**Background**

Farms and spraying contractors treat small fields and terraces where a tractor cannot go and where knapsack spraying exposes the worker. They need a battery-powered crop-spraying drone with six rotors, which one person unloads from a pickup, fills, flies and recharges. It is a middle-priced working tool. We expect to build 200 a year.

**Goals**

- Carry 10 L (10 kg) of spray and apply it within 6 minutes.
- Hover with a full tank on no more than 4,300 W, and for at least 10 minutes with a fifth of the charge left.
- Weigh 18 kg dry, battery included.
- Land under control with a full tank after losing one rotor.
- Hold track and heading to row accuracy beside metal structures, where a compass is unreliable.
- Fold and unfold by hand, without tools. No folding part may drop on a hand when released.
- Let the spray outlets brush the crop, with a push of 10 N at their tips, and recover.
- Allow any failed electrical unit out by a rotor to be changed in the field with hand tools and no soldering.

**Constraints**

- Ready to fly: at most 2.2 m across the turning rotors and 700 mm high.
- Folded: at most 900 mm across, standing on its own landing gear.
- Stand safely, full or empty, on ground sloping 20 degrees.
- Power comes from the packs that customers already own: 51.8 V, 22 Ah, 173 x 237 x 116 mm, 6.3 kg, with a 300 A fuse. A pack must be exchanged by hand.
- The machine works in dust, drifting spray and sun, and is rinsed down after use. Wetted parts must withstand common crop chemicals, and the liquid system 8.5 bar.
- Processes and suppliers are open.

# The design

**What the rotors must lift**

I start with the weight. The target is 18 kg dry, but my tally of the pieces comes to 20.2 kg, so I size for 30.2 kg at take-off, or 296 N. Each rotor then hovers at 49 N.

Power sets the propeller. For a 610 mm disc the ideal hover power is 49 N x 8.3 m/s, about 410 W, or 2.5 kW for six. A 500 mm propeller would need 610/500 times as much, and at equal efficiency would miss the 4,300 W limit if the larger one only just meets it. I estimate 1.4 N m at 4,130 rpm, which is 605 W at each shaft and 3.6 kW in all. That leaves 15% for losses in motors and controllers.

Why not use the whole 2.2 m? That would allow discs of about 700 mm with the motors 747 mm out. But the arms fold down, and an arm 97 mm longer lifts the whole star by as much, to 710 mm over the antennas. So I keep 610 mm propellers with the motors 650 mm from the centre. Neighbouring discs clear by 40 mm in plan and the span is 1,910 mm.

At 6,000 rpm a rotor gives 49.3 x (6,000/4,130)², about 104 N. I design the structure for 118 N at each motor, and for 80 N m at the fold to cover knocks.

**A star of beams**

The arms must hinge well out, so that they hang outside the tank and legs. Two hexagonal 2 mm aluminium plates reaching 248 mm would weigh about 1.7 kg. Six 20 x 30 x 1.5 mm box beams, each 367 mm long, weigh 0.84 kg, so I build two triangles from them.

Interlacing the triangles at one level would mean notching the beams to half depth at six crossings. I stack them instead and accept that every second rotor stands 30 mm lower. An M5 bolt passes through each crossing, with a sleeve inside each beam so that the box does not crush.

At each star point a milled block has two tongues inside the beam ends. Screws alone would let the joint work loose, so two 5 mm spring pins per beam end take the moment. Full thrust gives 118 N x 0.443 m = 52 N m there, or 30 N m per beam. With the pins 24 mm apart that is 1.25 kN on 7.5 mm² of wall, 167 MPa. 80 N m at the fold is 199 N at the rotor and 88 N m at the pins, which raises it to about 280 MPa, still below the roughly 340 MPa that I allow in bearing so near the beam's end.

**Folding without dropping**

Arms that swing level lose. The hinges are 248 mm apart and the arms reach 402 mm to the rotor, so each would run into its neighbour, and a 30 mm step does not clear a motor. Folding down 85 degrees brings the machine to about 0.8 m across the hubs. Further travel would bring the side arms against the skids.

Thrust closes each hinge against solid faces above its pin. With the contact 41 mm above the pin, 80 N m puts about 2 kN on the 6 mm shoulder screw, 35 MPa in double shear. The latch on top therefore only carries the arm's weight.

For the released arm I compare a gas strut with friction. Six struts add mass and length, while disc springs press fibre washers on both sides of the lug. Two single springs in series would press with 1 kN. That gives 2 x 0.35 x 1,000 N x 5.6 mm, about 3.9 N m, against an estimated 4 N m for the level arm. That is too little to hold it, so each spring has a second nested in it: 2 kN gives 7.8 N m, and lifting the arm takes about 30 N at the rotor. The second springs take up 1.8 mm more of the shoulder screw, so the lock nut is sunk by as much to keep its thread, and a 3.5 mm spigot on the sleeve centres all four. The lock nut sets the drag.

The arm is a bought carbon tube, 30 mm outside and 27 mm inside. Its weakest section is the slot where the controller's leads come out: 118 N x 0.26 m = 31 N m gives about 68 MPa, and the 80 N m knock about 115 MPa. The slot's ends raise that further, so a slotted tube must be proved at 80 N m before release.

**Motor and propeller**

The motors drive directly, as a reducer would add wear and mass. At 150 rpm/V they give 0.064 N m/A. Hover takes 22 A in each motor against 25 A rated, and the 3 N m peak takes 47 A behind a 60 A fuse. Six at peak draw at most 283 A, inside the pack's 300 A.

I buy the stator and magnet ring and make the housing around two 6900 bearings. The lower one takes the thrust, and the upper one floats on a wave washer.

The blades fold too. I estimate the pull on each at 1.9 kN at 6,000 rpm. An 8 mm steel bush held at both ends carries it, so the pivot screw does not. The glass-filled nylon eye sees 1,900 N over 106 mm², 18 MPa, and about 51 MPa at the hole's edge, half of what moist nylon bears. Fatigue and creep are still to be worked out.

**Liquid, pack and gear**

The tank hangs between the leaning legs, low and central, with the pack on its rear half and the filler clear in front. It holds about 11 L to the shoulder, so 10 L leaves some air. A bought diaphragm pump of 5.8 L/min and 8.5 bar feeds four nozzles of about 0.59 L/min at 3 bar.

A rigidly fixed drop rod would pass every snag in the crop on to the motor's mount, so each hangs from a silicone root. Above it a friction hinge stows the rod, and a sprung plunger pegs it when down.

The skids are 514 mm long and 477 mm apart.

**Making 200 a year**

That is 1,200 of most arm pieces and 2,400 blades. Blades and controller saddles repay injection moulds. Arm sockets and motor clamps each have a constant section, so I extrude, saw and mill them. Decks and tray are laser-cut sheet; blocks, hubs and levers are milled; round parts are turned. The tank is rotomoulded HDPE, since a hollow 440 mm body at 200 a year does not justify a blow mould. The canopy is vacuum-formed ASA, and masts and lead guides are printed.

**Leads, assembly and service**

The flight electronics and the distribution board sit in a sealed well between the lower deck and the canopy, with pierced grommets and one 3 mm drain. Two positioning antennas, 365 mm apart on masts, give heading without a compass.

Each arm's leads run inside a beam to a keyed plug at the star point, then into the tube, where loose turns hold 50 mm against the 40 mm that folding draws. Bullet connectors join the motor to its controller, and the controller's plug comes out through the tube's slot.

I build the two triangles on the lower deck, add the upper deck and crossing bolts, then electronics, legs and skids. The fitted-out tank goes in next, then the finished arms, antennas, canopy and propellers. The pack lifts over a low rear lip and is held by two straps and connected by one plug.

**Check against the brief**

- Payload 10 L: met, about 11 L of room.
- Spraying time: met, 10 / (4 x 0.59) = 4.2 minutes. The nozzles stand about 340, 670 and 340 mm apart across the track, so evenness is to be tested.
- Hover at 4,300 W: to be tested. At that power 80% of 22 Ah lasts 12.7 minutes, so the 10 minutes also wait on the test.
- Dry mass 18 kg: missed, at 20.2 kg. The pack alone is 6.3 kg. I see no cheap way to take 2.2 kg out of the other 13.9 kg, so I ask the buyer: will 20.2 kg do, if the pack is unloaded separately?
- Loss of a rotor: to be tested. With the opposite one also stopped, four need 74 N each and can give 104 N, but at about 33 A, above their continuous rating. Their heating during the landing must be worked out first.
- Track and heading: to be tested.
- Folding by hand: met, with about 30 N at the rotor. Holding a released arm: to be tested with wet and worn washers. Dry ones give 7.8 N m against the arm's 4 N m, so they may lose nearly half their friction. The rods' hinges, with 0.6 N m against 0.12 N m, join that test.
- Crop contact at 10 N: to be tested.
- Field replacement without soldering: met for motor and controller, each as a unit.
- Span 1,910 mm, height 613 mm, folded width about 0.8 m: met, against 2,200, 700 and 900 mm.
- Standing on its gear when folded: met on flat ground only, which the lower motors clear by only 11 mm and their nozzles by about 5 mm. Grass needs more, so the legs must grow; the height limit leaves 87 mm.
- Slope of 20 degrees: tipping met by estimate. Empty, the centre of mass is about 0.41 m up and the pack draws it 37 mm rearward, so it tips at about 28 degrees. Full, the spray lies below 0.29 m and steadies it. Sliding isn't shown: the smooth skids need a friction of 0.36, and grip sleeves if wet grass gives less.
- Customer's pack and exchange by hand: met for size, with 1 mm to spare all round and over 20 mm above for the 10 mm lift over the lip. Whether its connector fits my plug, I must ask the buyer.
- Dust and rinsing: to be tested. Sun: the sealed well's heat is not yet calculated. Chemicals: copper sprays pit aluminium and oily ones swell EPDM, so the wetted rods, heads and seals need other materials. The 8.5 bar: 3 MPa in the drop rod's wall; hoses and joints to be tested.
- Volume of 200 a year: met by the chosen processes. Price: not costed.

Three more weak spots stay open. Folded arms have no catch, only weight and friction, and need one. Folded blades need loose holders on the road. Neither is in the model yet. There is no stop button: the transmitter disarms the motors and the battery plug isolates. A hand at that plug is between the two rear propellers, so I set the flight controller to start disarmed whenever the pack is connected, and to run the motors only once the pilot arms it at the transmitter, from beyond the blades' reach. That is to be proved before release, with the blades off.

design.py (build123d, millimetres) builds the pieces and their assembly, and ends with product, the parts list, where each made piece names the folder of its shop programs. Its other words: bodies: what moves as one, the first standing still; joins: how the copies of a body hold; joints: a tree, each at 0 in the pose drawn; stops: copies that meet at the end of a range; springs: their two ends; cables: drawn only; order: each copy with the way it comes from, and how far; show: about six seconds of the product at work; slings: cloth or cord fast to two bodies; carries: the load of its use; yearly: how many are made in a year; spec: the ratings, loads, sizes and flows of such a product; drives: what moves each axis; tools: tool points with their payload; balances: it walks, flies, swims or balances. Part 1 of 5:

FILE: design.py
"""Ten-litre spraying hexacopter: two stacked triangles of beams, six folding arms, a tank between two skids."""

import functools
from math import asin, atan2, cos, degrees, radians, sin, sqrt, tan

from build123d import *


YEARLY = 200
CLEAR = {3: 3.4, 4: 4.5, 5: 5.5}  # clearance holes, ISO 273 medium
PITCH = {3: 0.5, 4: 0.7, 5: 0.8}
SLIP, TUBE_PLAY, LEAD_IN = 0.05, 0.15, 0.5  # play of a machined or clamped seat, of drawn tube in its socket, and the chamfer at the mouth
PLUG_RIB, PUSH_FIT = 0.18, 0.18  # a tube plug's rib, and the grip of what is pushed in by hand

# Star
STAR_TOP = 515  # the motors of the folded arms clear the ground by 11
BEAM_W, BEAM_H, BEAM_WALL = 20, 30, 1.5
BEAM_IN = 106  # from the centre to a beam's inner face
BEAM_MID = BEAM_IN + BEAM_W / 2
BEAM_HALF = BEAM_IN * tan(radians(60))
CROSSING = BEAM_MID * tan(radians(30))  # along a beam, where the other triangle crosses it
SLOT_FIRST, SLOT_STEP, SLOT_COUNT, SLOT_W, SLOT_L, SLOT_LEAN = 86, 11, 5, 6, 15, 60
MAST_AT = 144
BEAM_SCREWS = (8, 25)  # from the beam's end
BEAM_PIN_D, BEAM_PIN_L, BEAM_PIN_Z = 5, 12, (8.5, -8.5)  # a spring pin beside each screw takes the arm's moment without play
BEAM_PIN_PROUD = 1.5
FEED_HOLE, FEED_BORE = 20, 15  # leads leave the well through the pierced skin of a blind grommet
LEAD_D, SIGNAL_D, COAX_D, BATTERY_LEAD_D, PUMP_LEAD_D, SENSOR_LEAD_D, PROBE_LEAD_D = 4, 2.2, 2.6, 8.2, 2.4, 1.8, 1.2
BEAM_LEAD_D, DATA_LEAD_D = 3, 2.6  # 12 AWG in ETFE, and a four-core lead
FEED_LEADS = ((0, 4.5, BEAM_LEAD_D), (0, -4.5, BEAM_LEAD_D), (5, 0, SIGNAL_D))  # along, up and size of each piercing
SLEEVE_HOLE, SLEEVE_D, SLEEVE_BORE = 8, 7.9, 5.3  # a sleeve in each beam takes a crossing bolt's pull
LEAD_GUIDE, LEAD_GUIDE_FOOT, LEAD_GUIDE_BORE, LEAD_GUIDE_R = (30, 16.2, 26), 2, 8.1, 5  # it shuts the sleeve off from the leads, and enters the narrowest tube
TONGUE_L, TONGUE_T, TONGUE_PLAY, TONGUE_LEAD_IN = 30, 8, 0.1, 0.6
TONGUE_SEAT = 27.8  # milled in the beam's ends; the tube comes 26.3 to 27.7 inside
TONGUE_H = TONGUE_SEAT - TONGUE_PLAY
WALL_SCREW_AT, WALL_PILOT = 25, 2.2
LOWER_DECK_T, UPPER_DECK_T = 2.5, 2
DECK_TOP = STAR_TOP - 2 * BEAM_H
DECK_UNDER = DECK_TOP - LOWER_DECK_T
LOWER_DECK_FLAT, UPPER_DECK_FLAT, HATCH_FLAT = 126, 120.5, 98  # from the centre to a flat
STANDOFF_D = 4.2
DECK_PORT, BATTERY_PORTS, BATTERY_PORT_D = (0, -86), ((11, 100), (-11, 100)), 14  # pump, sensor and antenna leads; battery leads, whose lugs pass the bare holes
DECK_LEADS = ((4, 4, PUMP_LEAD_D), (2, 2, PUMP_LEAD_D), (0, 0, SENSOR_LEAD_D), (-2, -2, SENSOR_LEAD_D), (-4, -4, PROBE_LEAD_D), (-3.5, 3.5, COAX_D), (3.5, -3.5, COAX_D))
WELL_DRAIN, WELL_DRAIN_D = (0, -112), 3  # the sealed well's only opening: it drains, and lets the barometer breathe

# Canopy
CANOPY_FLAT, CANOPY_SKIRT, CANOPY_T, CANOPY_DRAFT, EAVES = 123, 9, 1.9, 8, 0.5
CANOPY_CROWN = ((74, 27, 17), (74, -27, 17), (46, 44, 17), (0, -55, 17), (42, -64, 14), (95, 0, 11))  # the facets' corners, right half, above the rim
RIM_SCREW_R, RIM_SEAT_D, RIM_POST_H = 116, 9, 8
GASKET_IN, GASKET_OUT, GASKET_T, GASKET_SQUEEZED = 121, 125.5, 2, 1.3
CHEVRON_L, CHEVRON_W, CHEVRON_TOP, GLUE_LINE = 74, 16, 16.6, 0.05
CHEVRON_WALL, CHEVRON_BEAD = 3.5, (1, 12.8)  # a rebate in the inner wall's foot takes a bead of sealant: its width, and its height over the star
LIGHT_BAR, LIGHT_BAR_AT = (32, 5, 1.6), 40  # from the middle of the canopy's edge
LIGHT_HOLE, LIGHT_HOLE_AT, LIGHT_GROMMET, LIGHT_LEAD_D, LIGHT_LEAD_GAP = 5, 15, (7.6, 0.8), 1.2, 2

# Antennas
ANTENNA_D, ANTENNA_H, ANTENNA_TOP = 27, 59, STAR_TOP + 98
ANTENNA_STUD, ANTENNA_STUD_L, MAST_BORE = 8, 20, 6.6
MAST_D, MAST_CHEEK, MAST_FOOT_L = 24, 3, 18
MAST_WINDOW, BEAM_TIE_AT = 13, 108  # the lead's 3.6 mm MMCX plug turns out through the window; a tie holds the lead on the beam
WHIPS, WHIP_D, WHIP_L = ((98, -12), (-98, -12)), 10, 108  # the radio's aerials point down from the deck, one past each side of the battery
SMA_D, SMA_PITCH, SMA_L, SMA_HOLE, SMA_FLATS, SMA_NUT_T, SMA_TAIL = 6.35, 0.706, 11, 6.5, 8, 2, 10  # SMA bulkhead jack, 1/4-36 UNS

# Avionics
POWER_BOARD, POWER_BOARD_HOLES, POWER_BOARD_LIFT, BOARD_T = (104, 84), (94, 74), 8, 1.6
POWER_BOARD_CORNER, POWER_BOARD_SCREW = 4, 3.2
BOARD_LINER_T, BOARD_LINER_MARGIN = 0.5, 2
ARM_PADS, PUMP_PADS = ((44, 22), (-44, 22), (-44, 0), (-44, -22), (44, -22), (44, 0)), (1, -37)  # the middle of each socket
XT60, XT30 = (7.2, 15.8, 8.2, 8, 7.5, 27), (5, 10.2, 5.2, 6, 5, 20)  # pitch, length, width, the socket's foot and nose, and the height over the plug's angled cap
BATTERY_PADS, MONITOR_PLUG, MONITOR_PLUG_H = ((11, 33), (-11, 33)), (-22, -36), 4.3
TERMINAL_W, TERMINAL_H, TERMINAL_M, TERMINAL_WASHER = 13, 9, 6, (14, 6.4, 1.5)  # the washer is DIN 6796, drawn flat
TERMINAL_PINS, TERMINAL_PIN, XT60_PIN, XT30_PIN, PIN_ROOM, SOLDER_PIN_L = (3.2, 3.2, 4, 4), 1.4, 4.3, 1.6, 0.2, 3
LUG_HOLE, LUG_W, LUG_T, LUG_L, LUG_TUBE, LUG_BORE, LUG_BARREL = 6.4, 12, 2, 30, 7.5, 5.5, 11  # 16 mm2, M6
SHELF, SHELF_T, SHELF_POSTS, SHELF_LIFT = (136, 76), 1.5, (124, 64), 40
POST_M, POST_L, POST_AF, POST_DEPTH = 3, SHELF_LIFT, 5.5, 8
PAD_T = 3
AUTOPILOT, RECEIVER, RADIO, SIDE_UNIT_X = (44, 56, 18), (30, 42, 13), (30, 42, 15), 43

# Arm fold
FOLD_R, FOLD_ANGLE = 248, 85  # any further, and the side arms meet the skids
PIN_DROP, PIN_PLAY = 26, 0.03
HINGE_D, HINGE_L, HINGE_M, HINGE_PITCH, HINGE_B, HINGE_NECK, HINGE_NECKW = 6, 30, 5, 0.8, 9.5, 3.86, 2.4  # ISO 7379
HINGE_RELIEF, HINGE_HEAD, HINGE_K, HINGE_HEX, HINGE_SOCKET = 2, 10, 4.5, 3, 2.4
BLOCK_W, BLOCK_BORE, LUG_R, FORK_BACK = 30, 18, 8, 10
BUSH_D = 8
SOCKET_D, SOCKET_L, SOCKET_FLATS, SOCKET_RIB = 36, 52, 37, 8
KEEL_W, KEEL_DEEP, SLIT = 12, 28, 1.5
SLIT_SAW_D, SLIT_END, SLIT_TOP = 45, 28, -13.5  # the slit runs out ahead of the lug, which stays solid
FOLD_WASHER, THRUST_T, FORK_PLAY = (15, 6.2, 1), 1.5, 0.2
THRUST_HOLE, THRUST_TAB, THRUST_TAB_X, TAB_HOLE = 6.3, (3.5, 3.5), -13, (4.5, 4)  # the tab keeps the thrust plate from turning
PUSHER_D, PUSHER_PROUD, PUSHER_SPIGOT = 10, 0.5, (8, 3.5)  # a sleeve that carries the pin and slides in the fork
FOLD_DISC, FOLD_DISC_GAP = (16, 8.2, 0.9, 1.25), 3.8  # DIN 2093 A16, two nested pairs in series press with 2 kN
HINGE_NUT_SEAT = (13, 1.8)  # the nut is sunk to reach the pin's thread, with room for a socket wrench
LUG_FACE = KEEL_W / 2 + FOLD_WASHER[2]
PUSHER_FROM, PUSHER_TO = LUG_FACE + THRUST_T, BLOCK_W / 2 + PUSHER_PROUD
FORK_GAP = (-LUG_FACE, PUSHER_FROM + FORK_PLAY)
HEEL_L = 10
CLAMP_BOLT_AT, TUBE_SCREW_X = (40, -23), 31  # two short screws peg the tube and end flush with its bore
LINER_BORE, LINER_L, LINER_FLANGE_T = 23, 10, 0.8  # the leads slide over its rounded lip
COUPLING_D, COUPLING_SPIGOT, COUPLING_X = 16, 14, (-30.5, -20, -15, -7, 10)  # the hood's end, the terminals, the floor and the mouth of the socket, the plug's end
RAIL_W, RAIL_LOW = 10, 20.5
DOWEL_D, DOWEL_L, DOWEL_TIGHT, DOWEL_LOOSE, PINNING_HOLE = 4, 20, 3.97, 4.03, 3.2
CATCH_AT, EAR_L, EAR_TOP = (-7, 24), 13, 29
LATCH_AT, LATCH_ANGLE = (22, 23), 12  # the pivot lies under the line of pull, so that load draws the hook shut
LEVER_W, LEVER_TAIL_W, LEVER_NOSE, LEVER_TAIL, LEVER_WEB, LEVER_RISE = 18, 14, 42, 50, 3, 7.5
LEVER_RAMP, HOOK_TIP = 33, -2.5  # the nose's ramp rides over the pin even when dry
HOOK_PLAY = 0.2
SPRING_X, SPRING_D, SPRING_WIRE, SPRING_COILS, SPRING_FREE, SPRING_SEAT_D = 44, 6, 0.6, 6, 17, 6.5
SPRING_FOOT, SPRING_HEAD = RAIL_LOW - 2, LATCH_AT[1] + LEVER_RISE + 1

# Arm
MOTOR_R = 650
TUBE_D, TUBE_WALL, TUBE_FROM, TUBE_TO = 30, 1.5, FOLD_R + 1, MOTOR_R + 16
GROMMET_R, TIE_R, LEAD_STRAP_R = 390, 345, 565
GROMMET_HOLE, GROMMET_LIP = (34, COUPLING_D + 2), 1.5  # the controller's plug goes through the bare slot, and the slit grommet round its leads afterwards
BULLET_R, BULLET_STAGGER, BULLET_D, BULLET_L, BULLET_Y = 546, 26, 5.2, 24, 5.5  # the motor unplugs from its controller where the phase leads swell
MAIN_HOSE_D, HOSE_D = 10, 6
COVER_FROM, COVER_TO, COVER_W, COVER_FOOT, COVER_HEM, COVER_TOP, COVER_WALL = 522, 590, 18, 22, 11.2, 23.5, 1.6  # over the phase leads of one arm

# Speed controller
ESC_R = 470
ESC_L, ESC_W, ESC_H, ESC_CORNER = 84, 36, 23, 4
ESC_BOLT_Y, ESC_EAR_R, ESC_EAR_H, ESC_EAR_L = 21, 4, 14, 36
FIN_SLOT, FIN_ROWS, FIN_ROW_STEP, FIN_FILES, FIN_FILE_STEP, FIN_FROM = 2, 5, 8, 7, 5.2, 2
ESC_BOARD, ESC_BOARD_Z, ESC_LEDGE, ESC_CORNER_IN = (80, 32), 6, 1.2, 3.2
FET_H, HEAT_PAD, ESC_CAP_ROOF, ESC_NOTCH_W = 1, (34, 24, 1.5), 21.2, 16
HEAT_PAD_SQUEEZE = 0.35  # 23%, and 0.1 is left when transistor, pad and step all stray the wrong way
ESC_WIRE_X, ESC_WIRE_Y = 35, 5.5  # the leads lie flat on lands under the board
ESC_FLOOR_T = 1.5
SADDLE_L, SADDLE_WALL, SADDLE_TOP, SADDLE_GAP = 54, 3, 17.6, 1
SADDLE_RIB_W, SADDLE_RIB_H = 3, 1.5  # round each end

# Motor mount
MOUNT_BACK, MOUNT_W, MOUNT_H, MOUNT_RING_D, MOUNT_GAP = 32, 50, 22, 36, 1.5
MOUNT_PLATE_T, MOUNT_EAR_T, MOUNT_NECK_W, CAP_EAR_T = 4, 8, 20, 4.5
MOUNT_BOLT_X, MOUNT_BOLT_Y, LOCK_SCREW_X = (0, -26), 21, -24
MOTOR_SEAT_D, MOUNT_SPOT_D = 8, 8.5  # room for the screws' heads

# Motor, heights from its seat
MOTOR_D, MOTOR_PCD, MOTOR_H = 74, 40, 38
BASE_T, BASE_RIM_H, BASE_RIM_WALL, BASE_BOSS_H, BASE_STEP_D = 6, 13, 2, 30, 34
BEARING_BORE, BEARING_D, BEARING_W, BEARING_SPLIT, BEARING_Z = 10, 22, 6, 13.8, (5, 24)  # 6900
BEARING_SEAT, FLOATING_SEAT, JOURNAL_D = BEARING_D - 0.01, BEARING_D + 0.02, BEARING_BORE + 0.005  # M7, G7 and k5: the lower bearing takes the thrust, the upper one floats
WAVE_OD, WAVE_ID, WAVE_T, WAVE_DRAWN, WAVE_ROOM = 21.6, 17.8, 0.3, 1.4, 1.2  # it preloads the pair with 30 N
SPACER_D, SPACER_BORE, SPACER_L = 13, 10.1, BEARING_Z[1] - BEARING_Z[0] - BEARING_W
DRAIN_D, DRAIN_PCD, DRAIN_COUNT, DRAIN_STEP, LEAD_NOTCH_W = 9, 60, 8, 30, 14  # air comes in by the drains
STATOR_D, STATOR_BORE, STATOR_H, STATOR_Z, STATOR_SLOTS = 62, 30, 15, 14, 24
MAGNETS, MAGNET_T, AIR_GAP, RING_D, RING_H = 28, 2, 0.4, 70.4, 17  # the steel ring behind the magnets carries their flux
BELL_Z, BELL_ROOF, BELL_BOSS_D, BELL_BOSS_Z = 13.5, 3, 30, 31
BELL_VENTS, BELL_VENT_D, BELL_VENT_R, BELL_VENT_W, BELL_VENT_Z = 10, 20, 41, 3, 33  # the posts between the slots fling air out, and so draw it through the windings
SHAFT_SEAT_D, SHAFT_HEAD_D, SHAFT_HEAD_T, SHAFT_PRESS, SHAFT_ROOT = 12, 16, 2, 0.04, 0.5

# Propeller
PROP_D, PIVOT_R = 610, 27
HUB_W, HUB_T, POST_D, HUB_PCD, HUB_SCREW_ANGLES = 22, 6, 30, 24, (60, 120, 240, 300)
HUB_RECESS = 7
BRIDGE_W, BRIDGE_WAIST, BRIDGE_T = 18, 14, 4
ROOT_W, ROOT_T, NECK_L = 20, 9, 14  # a blade pulls 1.9 kN at 6000 rpm: 18 MPa in the eye and 51 at the hole's edge, half of what moist nylon bears
ROOT_HEEL = 9.7  # from the pivot to the flat where the gate is trimmed
ROOT_CORE, ROOT_CORE_WALL = ((2.5, 6.5), (NECK_L, 6.5), (26, 8)), 1.8  # the neck is cored out from below: along the blade, and half its width
BLADE_BUSH_D, BLADE_BUSH_TIGHT, BLADE_BUSH_SPIGOT, BLADE_BUSH_TAP, WASHER_D, WASHER_T = 8, 7.97, 2, 11.5, 20, 0.8
BLADE_BUSH_HEAD, HEAD_RECESS = (11, 1.5), (12, 1.7)
BLADE_DISC = (16, 8.2, 0.4, 0.9)  # DIN 2093 C16
DISC_GAP = 1.2  # two disc springs in series keep 110 to 160 N on the blade, whatever the moulding's thickness
POST_H = HUB_T + ROOT_T + 2 * WASHER_T + DISC_GAP
BLADE_FOLD = 180 - degrees(asin((POST_D + ROOT_W) / 2 / PIVOT_R))  # the neck meets the hub's post
# radius, leading edge, trailing edge, pitch angle, rise, thickness, edge thickness, camber
BLADE_ROWS = (
    (PIVOT_R + NECK_L, ROOT_W / 2, -ROOT_W / 2, 0, 0, ROOT_T, ROOT_T, 0),
    (52, 12.5, -14, 5, 0.3, 6, 4.2, 0.2),
    (66, 15.5, -21, 13, 1.2, 4.7, 1.8, 0.9),
    (85, 18, -27, 18, 2, 4.3, 1, 1.6),
    (110, 18.5, -27.5, 16.5, 2.3, 4, 1, 1.9),
    (150, 17.5, -24.5, 12.5, 2.5, 3.6, 1, 1.8),
    (200, 15.5, -20, 9.5, 2.5, 3, 1, 1.5),
    (245, 13, -15.5, 7.5, 2.5, 2.4, 1, 1.1),
    (277, 10.5, -12, 6.5, 2.5, 1.9, 1, 0.8),
    (294, 8, -9, 6, 2.5, 1.6, 1, 0.5),
    (302, 6, -6.5, 6, 2.5, 1.3, 1, 0.3),
    (PROP_D / 2, 3, -3.5, 6, 2.5, 1.1, 1, 0.1),
)
AEROFOIL = ((0, 0), (0.1, 0.72), (0.3, 1), (0.65, 0.66), (1, 0))  # share of the chord, share of the thickness
PROP_ANGLES = (88, 141, 29, 89, 147, 33)
BLADE_LAG = ((0, 0), (-1, 1), (0, 0), (1, -1), (-1, 1), (-3, 3))

# Nozzle rods, heights from the motor cap's underside
NOZZLE_ARMS, NOZZLE_TURN = (0, 1, 2, 3), (0, -60, 60, 0)  # every fan stands across the line of flight
NOZZLE_X, ROOT_SCREW_X, ROD_LEAN, ROD_SWING = 6, 14, 4, 90
LEAF_L, LEAF_CORNER, BRACKET_T, FLAP_T = 38, 3, 4, 6  # a hinge under the motor is locked with the rod down, and holds it stowed by friction
KNUCKLE, KNUCKLE_T, KNUCKLE_ROUND, KNUCKLE_HOLE, KNUCKLE_WASHER = 16, 6, 10, 5.1, (10, 5.3, 1)
ROD_DISC, ROD_DISC_GAP = (10, 5.2, 0.5, 0.75), 1.1  # DIN 2093 A10; two in series press with 330 N, which holds 0.6 N m against the rod's 0.12
LOCK_Y, LOCK_EAR_ROUND, LOCK_HOLE, LOCK_NUT = -15, 6, 4.1, (13, 4)  # an index plunger in the flap's ear pegs the bracket's, so that only the boot gives way to the crop
PLUNGER_M, PLUNGER_PITCH, PLUNGER_THREAD, PLUNGER_PIN, PLUNGER_TRAVEL, PLUNGER_HEX, PLUNGER_KNOB = 8, 1, 15, 4, 4, (10, 5), (18, 17)
BOOT_L, BOOT_TOP_D, BOOT_END_D, BOOT_FLANGE_T, BOOT_BORE, BOOT_GRIP = 36, 20, 16, 4, 7.4, 18
SPIGOT_D, SPIGOT_FLAT, BARB_D, BOOT_HOLE = 8, 1.2, 9.4, 4  # the silicone is stretched over its bushes and over the spigot, whose flat clocks the rod
BOOT_BUSH_D, BOOT_BUSH_BORE, BOOT_BUSH_L, BOOT_BUSH_HEAD = 4.4, 3.2, 3.4, (7.5, 0.8)
HEAD_D, HEAD_L, HEAD_SOCKET, HEAD_PASSAGE, PORT_Z = 17, 30, 14, 6, 9
PORT_THREAD, PORT_SEAT, PORT_SEAT_D, PASSAGE_L = 5, 7, 10, 25
ROD_D, ROD_WALL, ROD_L = 14, 1.5, 112
STEM_L, UNION_L, PUSH_IN = 22, 34, 12
HOSE_TEE_W, MAIN_TEE_W, TEE_PORT, TEE_LUG = 13, 17, 14.5, 4.5  # a tee's body
MAIN_TEE_X, MAIN_TEE_UP, HOSE_TEE_DOWN = 84, 28, 66  # one tee on the tank's back above its belt, two down the rear legs

# Landing gear
LEG_D, SKID_D, GEAR_WALL, LEG_TILT, SKID_L = 18, 20, 1.5, 15.5, 514
LEG_SPAN = (DECK_UNDER - SKID_D / 2) / cos(radians(LEG_TILT))  # along the leg, from the deck to the skid's axis
FITTING_D, FITTING_FLATS, GEAR_HOLE = 26, 24.8, 4.3
LEG_SOCKET_L, LEG_SOCKET_FLOOR, LEG_TOP_BOLT = 46, 12, 32
LEG_FOOT_X, LEG_FOOT_W, LEG_FOOT_DEEP = 38, 14, 6
TEE_L, TEE_FLOOR, TEE_LIP, TEE_BOLT = 42, 14, 5, 29
LEG_L = LEG_SPAN - LEG_SOCKET_FLOOR - TEE_FLOOR
COLLAR_D, COLLAR_L, COLLAR_FOOT, COLLAR_SCREW_Y, COLLAR_BOLT_X, COLLAR_EARS = 24, 28, (46, 3), 18, 16, 9.5

LEAD_TIE_DOWN = 110  # the pump's and the meter's leads are tied to a leg

# Tank: plans as (x, y, corner radius), right half from back to front
TANK_WALL, TANK_FLOOR, TANK_KNEE, TANK_BELT, TANK_TOP = 3, 113, 211, 240, 287
TANK_SIDE = 143
TANK_SHOULDER = TANK_SIDE - (TANK_TOP - TANK_BELT) * tan(radians(LEG_TILT))  # the sides lean with the legs
BELT_PLAN = ((112, 186, 25), (TANK_SIDE, 152, 25), (TANK_SIDE, -112, 20), (133, -160, 16), (73, -198, 15), (64, -254, 55))
TOP_PLAN = ((102, 174, 22), (TANK_SHOULDER, 144, 22), (TANK_SHOULDER, -82, 20), (122, -110, 18), (73, -140, 15), (64, -249, 55))
SUMP_PLAN = ((28, -2, 12), (44, -18, 12), (44, -60, 12), (39, -74, 10), (26, -82, 8), (22, -104, 14))
RECESS_W, RECESS_FROM, RECESS_TO, RECESS_DEEP = 198, -102, 152, 10
RIB_W, RIB_L, RIB_H = 48, 170, 5  # it stiffens the recess's floor
FILLER_Y, FILLER_D, FILLER_HOLE = -188, 88, 93
OUTLET_Y, OUTLET_TURN, OUTLET_D, OUTLET_THREAD, OUTLET_PITCH = -45, 115, 32, 26.44, 1.814  # G3/4; the port points at the pump
OUTLET_FLANGE, OUTLET_BOSS, OUTLET_SEAL_T, OUTLET_SEAL_FREE, ELBOW_AXIS = (46, 3), (36, 12), 1.6, 2, 18
INSERT_D, INSERT_H, INSERT_FOOT, INSERT_FLOOR = 14, 12, (17, 3), 1  # bosses spun onto the unbroken wall
PROBE_AT, PROBE_HOLE, PROBE_D = (-44, -22), 12, 9  # it squeezes its grommet's wall by 25%
NECK_FLANGE_D, NECK_FLANGE_H, NECK_H, CAP_THREAD, CAP_PITCH, THREAD_RELIEF = 112, 5, 29, 105, 6, 6.5  # M105 x 6
CAP_D, CAP_H, CAP_ROOF, CAP_SEAL_T, CAP_SEAL_FREE = 120, 27, 4, 2, 2.5
CAP_GUIDE, CAP_GUIDE_PLAY = 4, 0.6  # a plain mouth sets the cap square before its thread bites
SCALLOPS, SCALLOP_R, SCALLOP_DEEP = 12, 32, 3
CAP_PANEL_D, CAP_PANEL_DEEP, CAP_SPOKE_W, CAP_BOSS_D = 100, 1.5, 16, 40
BUTTON_D, BUTTON_T, BUTTON_NECK_D, BUTTON_STEM_D, VENT_D = 36, 2, 16, 12, 2.5
BUTTON_BARB, BUTTON_TIP, VALVE_SEAT_D = 0.3, 2.5, 6
CAP_TOP = TANK_TOP + NECK_H + CAP_SEAL_T + CAP_ROOF
TETHER_W, TETHER_T, TETHER_ROOM, TETHER_EYE_D, TETHER_RING_D, TETHER_REACH = 16, 2, 2.4, 32, 116, 68

# Battery and pump
TRAY_W, TRAY_Y, TRAY_T, TRAY_SCREWS, TRAY_EAR = 196, 118, 2, ((113, 113), (16, 140)), (242, 24)
BATTERY, BATTERY_PAD_T, BATTERY_PLAY = (173, 237, 116), 2, 1
TRAY_BEND, TRAY_RELIEF, TRAY_END_W, TRAY_STOP, TRAY_LIP = 2, 3, 160, 28, 14  # a stop ahead of the battery and a lip behind it, from the tray's underside
GUIDE_Y, GUIDE_W, GUIDE_H = 94, 50, 20  # and a guide at each side
PLUG_SIZE, PLUG_SPIGOT, PLUG_Z = (44, 22, 34), (38, 16, 14), 62
STRAP_Y, STRAP_W, STRAP_T = (46, 176), 25, 1.5
STRAP_TAIL = ((232, 307), (266, 249))  # x and z of the loose end
PUMP_DOWN, PUMP_FEET, PUMP_FOOT_T, BUFFER_H = 128, (56, 60), 3, 10
ELBOW_PORT, PUMP_PORT, METER_PORT = 28, 42, 34  # from their middles
METER_AT, METER_TURN = (38, 32), -30  # across and down the tank's rear slope; it lies in the sweep of its hoses

BELOW, ABOVE = (Align.CENTER, Align.CENTER, Align.MAX), (Align.CENTER, Align.CENTER, Align.MIN)


def polar(r, angle):
    return r * cos(radians(angle)), r * sin(radians(angle))


def facing(point, way):
    """The place of a round part at point, with its z along way."""
    return Plane(origin=point, z_dir=way).location


def hexagon(flat):
    """A hexagon with its corners over the beams' crossings."""
    with BuildSketch() as outline:
        RegularPolygon(flat, 6, major_radius=False, rotation=30)
    return outline.sketch


def turned(*profile):
    """A solid of revolution about z, from (radius, z) corners."""
    with BuildPart() as solid:
        with BuildSketch(Plane.XZ):
            Polygon(*profile, align=None)
        revolve(axis=Axis.Z)
    return solid.part


def ring(outside, inside, z0, z1):
    return turned((inside / 2, z0), (outside / 2, z0), (outside / 2, z1), (inside / 2, z1))


def drilled(d, depth, point=118):
    """A blind hole down from z = 0, with the drill's point."""
    return turned((0, 0), (d / 2, 0), (d / 2, -depth), (0, -depth - d / 2 / tan(radians(point / 2))))


def tapped(d, depth):
    """A blind tapped hole: the thread, then the tap drill three pitches further."""
    core, end = d - PITCH[d], depth + 3 * PITCH[d]
    return turned((0, 0), (d / 2, 0), (d / 2, -depth), (core / 2, -depth), (core / 2, -end), (0, -end - core / 2 / tan(radians(59))))


def bored(d, depth):
    """A flat-bottomed seat down from z = 0, with its lead-in."""
    return turned((0, 0), (d / 2 + LEAD_IN, 0), (d / 2, -LEAD_IN), (d / 2, -depth), (0, -depth))


def corners_at(sketch, *points):
    return [min(sketch.vertices(), key=lambda v: (v.X - x) ** 2 + (v.Y - y) ** 2) for x, y in points]


# ---- Standard parts


@functools.cache
def cap_screw(d, length):
    head, key = {3: (5.5, 2.5), 4: (7, 3), 5: (8.5, 4), 6: (10, 5)}[d]
    with BuildPart() as screw:
        add(turned((0, -length), (0.38 * d, -length), (d / 2, 0.12 * d - length), (d / 2, 0), (head / 2, 0), (head / 2, 0.9 * d), (0.45 * head, d), (0, d)))
        with BuildSketch(Plane.XY.offset(d)):
            RegularPolygon(key / 2, 6, major_radius=False)
        extrude(amount=-0.55 * d, mode=Mode.SUBTRACT)
    return screw.part


@functools.cache
def button_screw(d, length):
    r, high, key = 0.95 * d, 0.55 * d, {3: 2, 4: 2.5, 5: 3}[d]
    with BuildPart() as screw:
        with BuildSketch(Plane.XZ):
            with BuildLine():
                Polyline((0.4 * d, high), (0, high), (0, -length), (0.38 * d, -length), (d / 2, 0.12 * d - length), (d / 2, 0), (r, 0), (r, 0.15 * high))
                RadiusArc((0.4 * d, high), (r, 0.15 * high), 1.2 * d)
            make_face()
        revolve(axis=Axis.Z)
        with BuildSketch(Plane.XY.offset(high)):
            RegularPolygon(key / 2, 6, major_radius=False)
        extrude(amount=-0.7 * high, mode=Mode.SUBTRACT)
    return screw.part


@functools.cache
def lock_nut(d):
    flats, high, whole = {3: (5.5, 2.4, 4), 4: (7, 3.2, 5), 5: (8, 4.7, 6.2)}[d]
    with BuildPart() as nut:
        with BuildSketch():
            RegularPolygon(flats / 2, 6, major_radius=False)
        extrude(amount=high)
        Cone(0.47 * flats, 0.4 * flats, whole, align=ABOVE)
        Hole(d / 2)
    return nut.part


def make_wall_screw():
    with BuildPart() as screw:
        add(turned((0, -6.5), (0.3, -6.5), (1.45, -4.2), (1.45, 0), (2.75, 0), (2.75, 1.3), (1.8, 2.4), (0, 2.4)))
        with BuildSketch(Plane.XY.offset(2.4)):
            Rectangle(2.8, 0.6)
            Rectangle(0.6, 2.8)
        extrude(amount=-1.2, mode=Mode.SUBTRACT)
    return screw.part


def make_dowel():
    r = DOWEL_D / 2
    return turned((0, 0), (r - 0.4, 0), (r, 0.4), (r, DOWEL_L - 0.4), (r - 0.4, DOWEL_L), (0, DOWEL_L))


def make_spring_pin():
    """Slotted, as it sits in its hole."""
    r = BEAM_PIN_D / 2
    with BuildPart() as pin:
        add(turned((r - 1, 0), (r - 0.3, 0), (r, -1), (r, 1 - BEAM_PIN_L), (r - 0.3, -BEAM_PIN_L), (r - 1, -BEAM_PIN_L)))
        Box(0.6, BEAM_PIN_D, BEAM_PIN_L, align=(Align.CENTER, Align.MIN, Align.MAX), mode=Mode.SUBTRACT)
    return pin.part


def disc_spring(outside, inside, t, high):
    """Unloaded, hanging from its inner edge."""
    return turned((outside / 2, -high), (outside / 2, t - high), (inside / 2, 0), (inside / 2, -t))


def make_wave_washer():
    """Three waves."""
    wave = (WAVE_DRAWN - WAVE_T) / 2
    rim = lambda d: Edge.make_spline([(*polar(d / 2, a), wave + wave * cos(radians(3 * a))) for a in range(0, 360, 10)], periodic=True)
    with BuildPart() as washer:
        extrude(Face.make_surface_from_curves(rim(WAVE_ID), rim(WAVE_OD)), amount=WAVE_T, dir=(0, 0, 1))
    return washer.part


def make_hinge_screw():
    down = (Align.CENTER, Align.CENTER, Align.MAX)
    with BuildPart() as screw:
        with Locations((0, 0, HINGE_L + HINGE_K)):
            Cylinder(HINGE_HEAD / 2, HINGE_K, align=down)
        chamfer(screw.edges().group_by(Axis.Z)[-1], 0.04 * HINGE_HEAD)
        with BuildSketch(Plane.XY.offset(HINGE_L + HINGE_K)):
            RegularPolygon(HINGE_HEX / 2, 6, major_radius=False)
        extrude(amount=-HINGE_SOCKET, mode=Mode.SUBTRACT)
        with Locations((0, 0, HINGE_L)):
            Cylinder(0.47 * HINGE_D, HINGE_RELIEF, align=down)
        with Locations((0, 0, HINGE_L - HINGE_RELIEF)):
            Cylinder(HINGE_D / 2, HINGE_L - HINGE_RELIEF, align=down)  # the ground shoulder
        chamfer(screw.edges().group_by(Axis.Z)[0], 0.03 * HINGE_D)
        Cylinder(HINGE_NECK / 2, HINGE_NECKW, align=down)
        with Locations((0, 0, -HINGE_NECKW)):
            Cylinder(HINGE_M / 2, HINGE_B - HINGE_NECKW, align=down)  # the thread, at its major diameter
        chamfer(screw.edges().group_by(Axis.Z)[0], 0.6 * HINGE_PITCH)
    return screw.part


def make_hinge_bush():
    return ring(BUSH_D, HINGE_D + PIN_PLAY, -KEEL_W / 2, KEEL_W / 2)


def hexagon_nut(flats, d, high):
    with BuildPart() as nut:
        with BuildSketch():
            RegularPolygon(flats / 2, 6, major_radius=False)
            Circle(d / 2, mode=Mode.SUBTRACT)
        extrude(amount=high)
    return nut.part


def make_plunger_body():
    """From the underside of its hexagon."""
    with BuildPart() as body:
        Cylinder(PLUNGER_M / 2, PLUNGER_THREAD, align=BELOW)
        chamfer(body.edges().group_by(Axis.Z)[0], 0.6 * PLUNGER_PITCH)
        with BuildSketch():
            RegularPolygon(PLUNGER_HEX[0] / 2, 6, major_radius=False)
        extrude(amount=PLUNGER_HEX[1])
        Hole(PLUNGER_PIN / 2 + 0.03)
    return body.part


def make_plunger_pin():
    """With its knob; the spring inside the body keeps it out."""
    low, r, high = PLUNGER_HEX[1] + 0.3, PLUNGER_KNOB[0] / 2, PLUNGER_KNOB[1]
    with BuildPart() as plunger:
        with Locations((0, 0, -PLUNGER_THREAD - PLUNGER_TRAVEL)):
            Cylinder(PLUNGER_PIN / 2, PLUNGER_THREAD + PLUNGER_TRAVEL + low + 1, align=ABOVE)
        chamfer(plunger.edges().group_by(Axis.Z)[0], 0.08 * PLUNGER_PIN)
        with BuildSketch(Plane.XZ):
            with BuildLine():
                neck = Spline((0.62 * r, low), (0.94 * r, low + 0.55 * high), tangents=((-0.1, 1), (1, 0.9)))
                rim = ThreePointArc(neck @ 1, (r, low + 0.65 * high), (0.93 * r, low + 0.76 * high))
                crown = Spline(rim @ 1, (0, low + high), tangents=((-0.6, 0.5), (-1, 0)))
                Polyline(crown @ 1, (0, low), neck @ 0)
            make_face()
        revolve(axis=Axis.Z)
    return plunger.part


def keyed_outline(length, width, z):
    """Bevelled at the minus pole, toward -x, so that the plug goes on one way only."""
    with BuildSketch(Plane.XY.offset(z)) as outline:
        Rectangle(length, width)
        chamfer(outline.vertices().group_by(Axis.X)[0], width / 3)
    return outline.sketch


def board_socket(pin, pitch, length, width, foot, nose, high):
    """Its pins are soldered through the board."""
    with BuildPart() as socket:
        extrude(keyed_outline(length, width, 0), amount=foot)
        extrude(keyed_outline(length - 2, width - 2, foot), amount=nose)
        with GridLocations(pitch, 0, 2, 1):
            Cylinder(pin / 2, SOLDER_PIN_L, align=BELOW)
    return socket.part


def board_plug(pitch, length, width, foot, nose, high):
    """The leads leave its cap sideways."""
    with BuildPart() as plug:
        extrude(keyed_outline(length, width, foot), amount=high - foot)
        chamfer(plug.faces().sort_by(Axis.Z)[-1].edges(), 0.6)
        extrude(keyed_outline(length - 2.06, width - 2.06, foot), amount=nose, mode=Mode.SUBTRACT)
    return plug.part


def make_battery_terminal():
    with BuildPart() as terminal:
        Box(TERMINAL_W, TERMINAL_W, TERMINAL_H, align=ABOVE)
        Cylinder(TERMINAL_M / 2, TERMINAL_H, align=ABOVE, mode=Mode.SUBTRACT)
        with GridLocations(*TERMINAL_PINS):
            Cylinder(TERMINAL_PIN / 2, SOLDER_PIN_L, align=BELOW)
    return terminal.part


def make_battery_lug():
    """The lead leaves along x."""
    end = LUG_L - LUG_W / 2
    with BuildPart() as lug:
        with BuildSketch():
            Circle(LUG_W / 2)
            with Locations((LUG_W / 4, 0)):
                Rectangle(LUG_W / 2 + 0.2, LUG_W)
            Circle(LUG_HOLE / 2, mode=Mode.SUBTRACT)
        extrude(amount=LUG_T)
        for x, w, high, corner in ((TERMINAL_WASHER[0] / 2, LUG_W, LUG_T, 0.2 * LUG_T), (end - LUG_BARREL, LUG_TUBE, LUG_TUBE, LUG_TUBE / 2 - 0.02)):  # the flat palm opens into the tube
            with BuildSketch(Plane.YZ.offset(x)):
                with Locations((0, high / 2)):
                    RectangleRounded(w, high, corner)
        loft()
        with Locations((LUG_W / 2, 0, 0)):
            Box(TERMINAL_WASHER[0] - LUG_W, LUG_W, LUG_T, align=ABOVE)
        with Locations(facing((end, 0, LUG_TUBE / 2), (1, 0, 0))):
            add(ring(LUG_TUBE, LUG_BORE, -LUG_BARREL, 0))
    return lug.part


def make_phase_connector():
    """Plug and socket, mated, each in its heat-shrink sleeve."""
    r, lead, end = BULLET_D / 2, LEAD_D / 2 + 0.3, BULLET_L / 2
    return turned((0, -end), (lead, -end), (r, 3 - end), (r, -3.2), (r - 0.2, -3), (r, -2.8), (r, end - 3), (lead, end), (0, end))


def make_post_standoff():
    up = (Align.CENTER, Align.CENTER, Align.MIN)
    with BuildPart() as standoff:
        Cylinder(0.59 * POST_AF, POST_L, align=up)
        chamfer(standoff.edges().filter_by(GeomType.CIRCLE), 0.08 * POST_AF)  # turned ends, which cut the hexagon's corners
        with BuildSketch():
            RegularPolygon(POST_AF / 2, 6, major_radius=False, rotation=30)
        extrude(amount=POST_L, mode=Mode.INTERSECT)
        with Locations((0, 0, 0), (0, 0, POST_L - POST_DEPTH)):
            Cylinder(POST_M / 2, POST_DEPTH, align=up, mode=Mode.SUBTRACT)  # threads, at their major diameter
    return standoff.part


def tube_plug(d):
    r = d / 2 - GEAR_WALL
    return turned((0, 3), (d / 2 - 1.2, 3), (d / 2, 1.8), (d / 2, 0), (r, 0), (r, -6), (r + PLUG_RIB, -6), (r + PLUG_RIB, -6.5), (r, -8), (r, -10), (r - 1, -11), (r - 2, -11), (r - 2, 0), (0, 0))


def panel_grommet(hole, bore, t):
    r, inside, outside = hole / 2, bore / 2, 0.6 * hole
    return turned((inside, 2), (outside, 2), (outside, 0), (r, 0), (r, -t), (outside, -t), (outside, -t - 2), (inside, -t - 2))


def blind_grommet(t, *leads):
    """Its skin is pierced for each lead, and closes round it."""
    with BuildPart() as grommet:
        add(panel_grommet(FEED_HOLE, FEED_BORE, t))
        Cylinder(FEED_BORE / 2, BEAM_WALL, align=BELOW)
        for x, y, d in leads:
            with Locations((x, y)):
                Hole(d / 2)
    return grommet.part


def make_tube_liner():
    r, bore = TUBE_D / 2 - TUBE_WALL, LINER_BORE / 2
    with BuildPart() as liner:
        add(turned((bore, LINER_FLANGE_T), (TUBE_D / 2 - 0.1, LINER_FLANGE_T), (TUBE_D / 2 - 0.1, 0), (r, 0), (r, -5), (r + PLUG_RIB, -5), (r + PLUG_RIB, -5.5), (r, -7), (r - 0.6, -LINER_L), (bore, -LINER_L)))
        fillet(liner.edges().filter_by(GeomType.CIRCLE).group_by(Axis.Z)[-1].sort_by(SortBy.RADIUS)[0], 2)
    return liner.part


def coupling_key(grow=0.0):
    """Round with a flat, so that the plug goes in one way only."""
    with BuildSketch(Plane.XY.offset(COUPLING_X[2])) as key:
        Circle(COUPLING_SPIGOT / 2 + grow)
        with Locations((COUPLING_SPIGOT - 1.5 + grow, 0)):
            Rectangle(COUPLING_SPIGOT, COUPLING_SPIGOT, mode=Mode.SUBTRACT)
    return key.sketch


def make_lead_socket():
    """Its hood lines the block's bore; the live contacts lie sunk in it."""
    hood, terminals, floor, mouth, _ = COUPLING_X
    r = (BLOCK_BORE + PUSH_FIT) / 2
    with BuildPart() as socket:
        add(turned((0, terminals), (COUPLING_D / 2, terminals), (COUPLING_D / 2, hood), (r, hood), (r, mouth), (0, mouth)))
        extrude(coupling_key(-0.03), amount=mouth - floor, mode=Mode.SUBTRACT)
    return socket.part


def make_lead_plug():
    _, _, floor, mouth, end = COUPLING_X
    r = COUPLING_D / 2
    with BuildPart() as plug:
        add(turned((0, mouth), (r, mouth), (r, end - 7), (r - 1, end - 6), (r - 1, end - 3), (r, end - 2), (r - 1, end), (0, end)))
        extrude(coupling_key(), amount=mouth - floor)
    return plug.part


def make_whip_socket():
    """From the deck's top: the crimp of its coaxial lead, a sealed hexagon, and the barrel."""
    with BuildPart() as jack:
        add(turned((0, SMA_TAIL), (2, SMA_TAIL), (2, 0), (SMA_D / 2, 0), (SMA_D / 2, -SMA_L), (0, -SMA_L)))
        with BuildSketch():
            RegularPolygon(SMA_FLATS / 2, 6, major_radius=False)
        extrude(amount=SMA_NUT_T)
    return jack.part


WHIP_THREAD = 5


def make_whip():
    r = WHIP_D / 2
    return turned((SMA_D / 2, 0), (r, 0), (r, -26), (r - 1, -30), (r - 1.5, 1 - WHIP_L), (r - 2.5, -WHIP_L), (0, -WHIP_L), (0, -WHIP_THREAD), (SMA_D / 2, -WHIP_THREAD))


# ---- Star

BEAM_PINS = [(end * (BEAM_HALF - s), z) for end in (1, -1) for s, z in zip(BEAM_SCREWS, BEAM_PIN_Z)]


def make_star_beam():
    """Along x, the outer wall toward +y. The ends are milled out to size through the inner wall, so that the beam goes over the blocks' tongues from outside."""
    inside_w, inside_h = BEAM_W - 2 * BEAM_WALL, BEAM_H - 2 * BEAM_WALL
    with BuildPart() as beam:
        with BuildSketch(Plane.YZ):
            Rectangle(BEAM_W, BEAM_H)
            Rectangle(inside_w, inside_h, mode=Mode.SUBTRACT)
        extrude(amount=BEAM_HALF, both=True)
        with BuildSketch(Plane.XZ):
            for end in (1, -1):
                for n in range(SLOT_COUNT):
                    with Locations((end * (SLOT_FIRST + n * SLOT_STEP), 0)):
                        SlotOverall(SLOT_L, SLOT_W, rotation=end * SLOT_LEAN)
                with Locations((end * MAST_AT, 0)):
                    Circle(CLEAR[4] / 2)
        extrude(amount=BEAM_W, both=True, mode=Mode.SUBTRACT)
        with BuildSketch(Plane.XZ):
            Circle(FEED_HOLE / 2)
        extrude(amount=BEAM_W, mode=Mode.SUBTRACT)
        with BuildSketch(Plane.XZ.offset(-inside_w / 2)):
            with Locations((BEAM_HALF, 0), (-BEAM_HALF, 0)):
                RectangleRounded(2 * TONGUE_L + 7, TONGUE_SEAT, 3)
        extrude(amount=BEAM_W, mode=Mode.SUBTRACT)
        with BuildSketch(Plane.XZ):
            with Locations(*[(end * (BEAM_HALF - s), 0) for end in (1, -1) for s in BEAM_SCREWS]):
                Circle(CLEAR[4] / 2)
            with Locations(*BEAM_PINS):
                Circle(BEAM_PIN_D / 2)
        extrude(amount=-BEAM_W, mode=Mode.SUBTRACT)
        with Locations((CROSSING, 0), (-CROSSING, 0)):
            Hole(CLEAR[5] / 2)
            Cylinder(SLEEVE_HOLE / 2, BEAM_H, align=ABOVE, mode=Mode.SUBTRACT)
    return beam.part


def make_crush_sleeve():
    """Stands on a beam's floor and ends flush with its top."""
    return ring(SLEEVE_D, SLEEVE_BORE, 0, BEAM_H - BEAM_WALL)


def make_lead_guide():
    """Stands on a beam's floor round the crush sleeve. Its flanks turn the leads into a way of 3.5 along the outer wall."""
    length, width, high = LEAD_GUIDE
    with BuildPart() as guide:
        Box(length, width, LEAD_GUIDE_FOOT, align=ABOVE)
        with BuildSketch() as plan:
            half = [(length / 2, -width / 2), (length / 2, 2 - width / 2), (LEAD_GUIDE_R - 1.5, LEAD_GUIDE_R)]
            Polygon(*half, *[(-x, y) for x, y in reversed(half)], align=None)
            fillet(plan.vertices().group_by(Axis.Y)[-1], LEAD_GUIDE_R)
        extrude(amount=high)
        Hole(LEAD_GUIDE_BORE / 2)
    return guide.part


def make_beam_tie():
    """Round a beam and the coaxial lead on its outer face."""
    w, t, head = CABLE_TIE
    y, z, over = BEAM_W / 2, BEAM_H / 2, BEAM_W / 2 + COAX_D + 0.4
    with BuildPart() as tie:
        with BuildSketch(Plane.YZ):
            inside = Polygon((-y, -z), (y, -z), (over, -COAX_D / 2), (over, COAX_D / 2), (y, z), (-y, z), align=None)
            offset(amount=t)
            add(inside, mode=Mode.SUBTRACT)
        extrude(amount=w / 2, both=True)
        with Locations((0, 0, -z - t / 2)):
            Box(head[0], head[2], head[1], align=BELOW)
    return tie.part

def on_tongue(across, along, side=1):
    """A point of a block in plan: across from the beam's inner face, along from the beam's end."""
    return 2 * BEAM_IN - FOLD_R + across * cos(radians(60)) - along * cos(radians(30)), side * (across * sin(radians(60)) + along * sin(radians(30)))


TAB_AT = (THRUST_TAB_X, LUG_FACE + THRUST_T / 2)
LEAD_IN_AIR = 0.4  # the chamfer's root lies this far beyond the tongue's flank
LEAD_IN_ROOT = (BEAM_W - BEAM_WALL + LEAD_IN_AIR, TONGUE_H / 2 - TONGUE_LEAD_IN - LEAD_IN_AIR)


def tongue_lead_in():
    """What the chamfer takes off a tongue's outer edge; it runs out in the shoulder."""
    (across, z), r = LEAD_IN_ROOT, 3
    root = Vector(*on_tongue(across, 0), z)
    with BuildPart() as waste:
        with BuildSketch(Plane(root, (*polar(1, 240), 0), (*polar(1, 150), 0))):
            Polygon((0, 0), (r, r), (-r, r), align=None)
        extrude(amount=TONGUE_L + r)
        with Locations(root):
            Cone(0, r, r, align=ABOVE, rotation=(0, 0, 150))
    return waste.part


def make_point_block():
    """The origin lies on the arm's axis, in the face that the arm closes against."""
    outer, inner = BEAM_W - BEAM_WALL, BEAM_W - BEAM_WALL - TONGUE_T
    waist = on_tongue(outer, (BLOCK_W / 2 - outer * sin(radians(60))) / sin(radians(30)))
    mirrored = lambda half: [*half, *[(x, -y) for x, y in reversed(half) if y]]
    with BuildPart() as block:
        with BuildSketch() as plan:
            Polygon(*mirrored([(0, BLOCK_W / 2), waist, on_tongue(outer, TONGUE_L), on_tongue(inner, TONGUE_L), on_tongue(inner, 0), on_tongue(0, 0)]), align=None)
            fillet(corners_at(plan, waist, (waist[0], -waist[1]), on_tongue(inner, 0), on_tongue(inner, 0, -1)), 5.2)
        extrude(amount=TONGUE_H / 2, both=True)
        with BuildSketch():
            Polygon(*mirrored([(0, BEAM_W), on_tongue(BEAM_W, 0), on_tongue(0, 0)]), align=None)
            add(plan.sketch, mode=Mode.INTERSECT)
        extrude(amount=BEAM_H / 2, both=True)
        lead_in = tongue_lead_in()
        add([lead_in, *(lead_in.mirror(plane) for plane in (Plane.XZ, Plane.XY)), lead_in.rotate(Axis.X, 180)], mode=Mode.SUBTRACT)
        with BuildSketch(Plane.XY.offset(BEAM_H / 2)):  # the ear of the catch pin
            Rectangle(EAR_L, RAIL_W, align=(Align.MAX, Align.CENTER))
        extrude(amount=EAR_TOP - BEAM_H / 2)
        with BuildSketch(Plane.XZ) as fork:
            Polygon((-FORK_BACK, -BEAM_H / 2), (-FORK_BACK, -PIN_DROP - LUG_R), (LUG_R, -PIN_DROP - LUG_R), (LUG_R, LUG_R - PIN_DROP), (0, LUG_R - PIN_DROP), (0, -BEAM_H / 2), align=None)
            fillet(corners_at(fork, (LUG_R, LUG_R - PIN_DROP)), 5)
            fillet(fork.vertices().group_by(Axis.Y)[0], LUG_R)
        extrude(amount=BLOCK_W / 2, both=True)
        with Locations((0, sum(FORK_GAP) / 2, -BEAM_H / 2)):
            Box(3 * LUG_R, FORK_GAP[1] - FORK_GAP[0], BEAM_H, align=BELOW, mode=Mode.SUBTRACT)
        with Locations(facing((0, 0, -PIN_DROP), (0, 1, 0))):
            Hole((HINGE_D + PIN_PLAY) / 2)
            Cylinder((PUSHER_D + PIN_PLAY) / 2, BLOCK_W, align=ABOVE, mode=Mode.SUBTRACT)
        with Locations(facing((0, HINGE_NUT_SEAT[1] - BLOCK_W / 2, -PIN_DROP), (0, -1, 0))):
            Cylinder(HINGE_NUT_SEAT[0] / 2, BLOCK_W, align=ABOVE, mode=Mode.SUBTRACT)
        with Locations(facing((*TAB_AT, -BEAM_H / 2), (0, 0, -1))):
            add(drilled(*TAB_HOLE, point=140), mode=Mode.SUBTRACT)
        with Locations(facing((CATCH_AT[0], 0, CATCH_AT[1]), (0, 1, 0))):
            Hole(DOWEL_TIGHT / 2)
        with Locations(Plane.YZ):
            Cylinder(BLOCK_BORE / 2, FOLD_R - 2 * BEAM_IN + 1, align=BELOW, mode=Mode.SUBTRACT)
        with Locations(*tongue_holes(outer)):
            Cylinder(2, TONGUE_T, align=BELOW, mode=Mode.SUBTRACT)
        with Locations(*tongue_holes(outer, BEAM_PIN_Z)):
            Cylinder(BEAM_PIN_D / 2, TONGUE_T + 2, align=BELOW, mode=Mode.SUBTRACT)
    return block.part


def tongue_holes(across, heights=(0, 0)):
    return [facing((*on_tongue(across, s, side), z), (*polar(1, 60 * side), 0)) for side in (1, -1) for s, z in zip(BEAM_SCREWS, heights)]


WALL_HALF = (2 * BEAM_IN - BEAM_MID) * tan(radians(30)) - 0.2


def make_well_wall():
    """Closes the avionics well over or under a beam, between the two beams of the other triangle; it is bedded in sealant all round. Its screw goes in at the top."""
    lean = BEAM_W / 2 * tan(radians(30))
    with BuildPart() as wall:
        with BuildSketch():
            Polygon((-WALL_HALF - lean, -BEAM_W / 2), (WALL_HALF + lean, -BEAM_W / 2), (WALL_HALF - lean, BEAM_W / 2), (lean - WALL_HALF, BEAM_W / 2), align=None)
        extrude(amount=BEAM_H / 2, both=True)
        Box(4 * WALL_HALF, BEAM_W - 2 * BEAM_WALL, BEAM_H - 2 * BEAM_WALL, mode=Mode.SUBTRACT)
        with Locations((WALL_SCREW_AT, 0, 0)):
            Cylinder(WALL_PILOT / 2, BEAM_H, align=ABOVE, mode=Mode.SUBTRACT)
    return wall.part


ARMS = range(6)
CROSSINGS = [polar(BEAM_MID / cos(radians(30)), 30 + 60 * k) for k in ARMS]
RIM_SCREWS = [polar(RIM_SCREW_R, 60 * k) for k in ARMS]
LEG_FEET = [(x * (BEAM_MID - LEG_FOOT_X), y * CROSSING) for x, y in ((1, -1), (1, 1), (-1, 1), (-1, -1))]
grid = lambda w, h: [(x * w / 2, y * h / 2) for x in (1, -1) for y in (1, -1)]
arm_z = lambda k: STAR_TOP - BEAM_H / 2 - (0 if k % 2 else BEAM_H)
BEAM = [Rot(0, 0, 60 * k - 30) * Pos(0, BEAM_MID, arm_z(k)) for k in ARMS]  # its +x end carries arm k
WALL = [Rot(0, 0, 60 * k - 30) * Pos(0, BEAM_MID, arm_z(k + 1)) * Rot(0, 180 * (k % 2), 0) for k in ARMS]
WALL_SCREWS = [tuple((place * Pos(WALL_SCREW_AT, 0, 0)).position)[:2] for place in WALL]


def make_lower_deck():
    with BuildPart() as deck:
        with BuildSketch() as plate:
            add(hexagon(LOWER_DECK_FLAT))
            fillet(plate.vertices(), 8)
            for d, points in (
                (CLEAR[5], CROSSINGS + LEG_FEET),
                (CLEAR[3], WALL_SCREWS[1::2] + grid(*SHELF_POSTS)),
                (STANDOFF_D, grid(*POWER_BOARD_HOLES)),
                (FEED_HOLE, [DECK_PORT]),
                (BATTERY_PORT_D, BATTERY_PORTS),
                (SMA_HOLE, WHIPS),
                (WELL_DRAIN_D, [WELL_DRAIN]),
            ):
                with Locations(*points):
                    Circle(d / 2, mode=Mode.SUBTRACT)
        extrude(amount=LOWER_DECK_T)
    return deck.part


def make_upper_deck():
    with BuildPart() as deck:
        with BuildSketch() as plate:
            add(hexagon(UPPER_DECK_FLAT))
            add(hexagon(HATCH_FLAT), mode=Mode.SUBTRACT)
            fillet(plate.vertices(), 4)
            for d, points in ((CLEAR[5], CROSSINGS), (CLEAR[3], WALL_SCREWS[::2]), (STANDOFF_D, RIM_SCREWS)):
                with Locations(*points):
                    Circle(d / 2, mode=Mode.SUBTRACT)
        extrude(amount=UPPER_DECK_T)
    return deck.part


def make_shelf():
    with BuildPart() as shelf:
        with BuildSketch():
            RectangleRounded(*SHELF, 5)
            with Locations(*grid(*SHELF_POSTS)):
                Circle(CLEAR[3] / 2, mode=Mode.SUBTRACT)
        extrude(amount=SHELF_T)
    return shelf.part


def make_power_board():
    with BuildPart() as board:
        with BuildSketch():
            RectangleRounded(*POWER_BOARD, POWER_BOARD_CORNER)
            with Locations(*grid(*POWER_BOARD_HOLES)):
                Circle(POWER_BOARD_SCREW / 2, mode=Mode.SUBTRACT)
            for places, pattern, pin in ((ARM_PADS, (0, XT60[0], 1, 2), XT60_PIN), ([PUMP_PADS], (XT30[0], 0, 2, 1), XT30_PIN), (BATTERY_PADS, TERMINAL_PINS, TERMINAL_PIN)):
                with Locations(*places):
                    with GridLocations(*pattern):
                        Circle((pin + PIN_ROOM) / 2, mode=Mode.SUBTRACT)
        extrude(amount=BOARD_T)
    return board.part


def make_board_liner():
    """Insulates the deck under the power board's solder side."""
    with BuildPart() as liner:
        with BuildSketch():
            RectangleRounded(*(size + 2 * BOARD_LINER_MARGIN for size in POWER_BOARD), POWER_BOARD_CORNER + BOARD_LINER_MARGIN)
            with Locations(*grid(*POWER_BOARD_HOLES)):
                Circle(STANDOFF_D / 2 + 0.4, mode=Mode.SUBTRACT)
        extrude(amount=BOARD_LINER_T)
    return liner.part


def make_avionics_pad():
    """One sheet of damping foam under the three cased units."""
    with BuildPart() as pad:
        with BuildSketch():
            RectangleRounded(2 * SIDE_UNIT_X + RECEIVER[0], RECEIVER[1], 3)
        extrude(amount=PAD_T)
    return pad.part


def cased_unit(w, length, high, sockets, rows=1):
    """A board in its case, with rows of keyed sockets at each end."""
    with BuildPart() as unit:
        with BuildSketch():
            RectangleRounded(w, length, 3)
        extrude(amount=high)
        chamfer(unit.faces().sort_by(Axis.Z)[-1].edges(), 1.5)
        with Locations(*[(0, 0, high * (n + 0.5) / rows) for n in range(rows)]):
            with GridLocations(w / (sockets + 0.4), length, sockets, 2):
                Box(w / (sockets + 0.4) - 1.5, 8, 4.5, mode=Mode.SUBTRACT)
    return unit.part
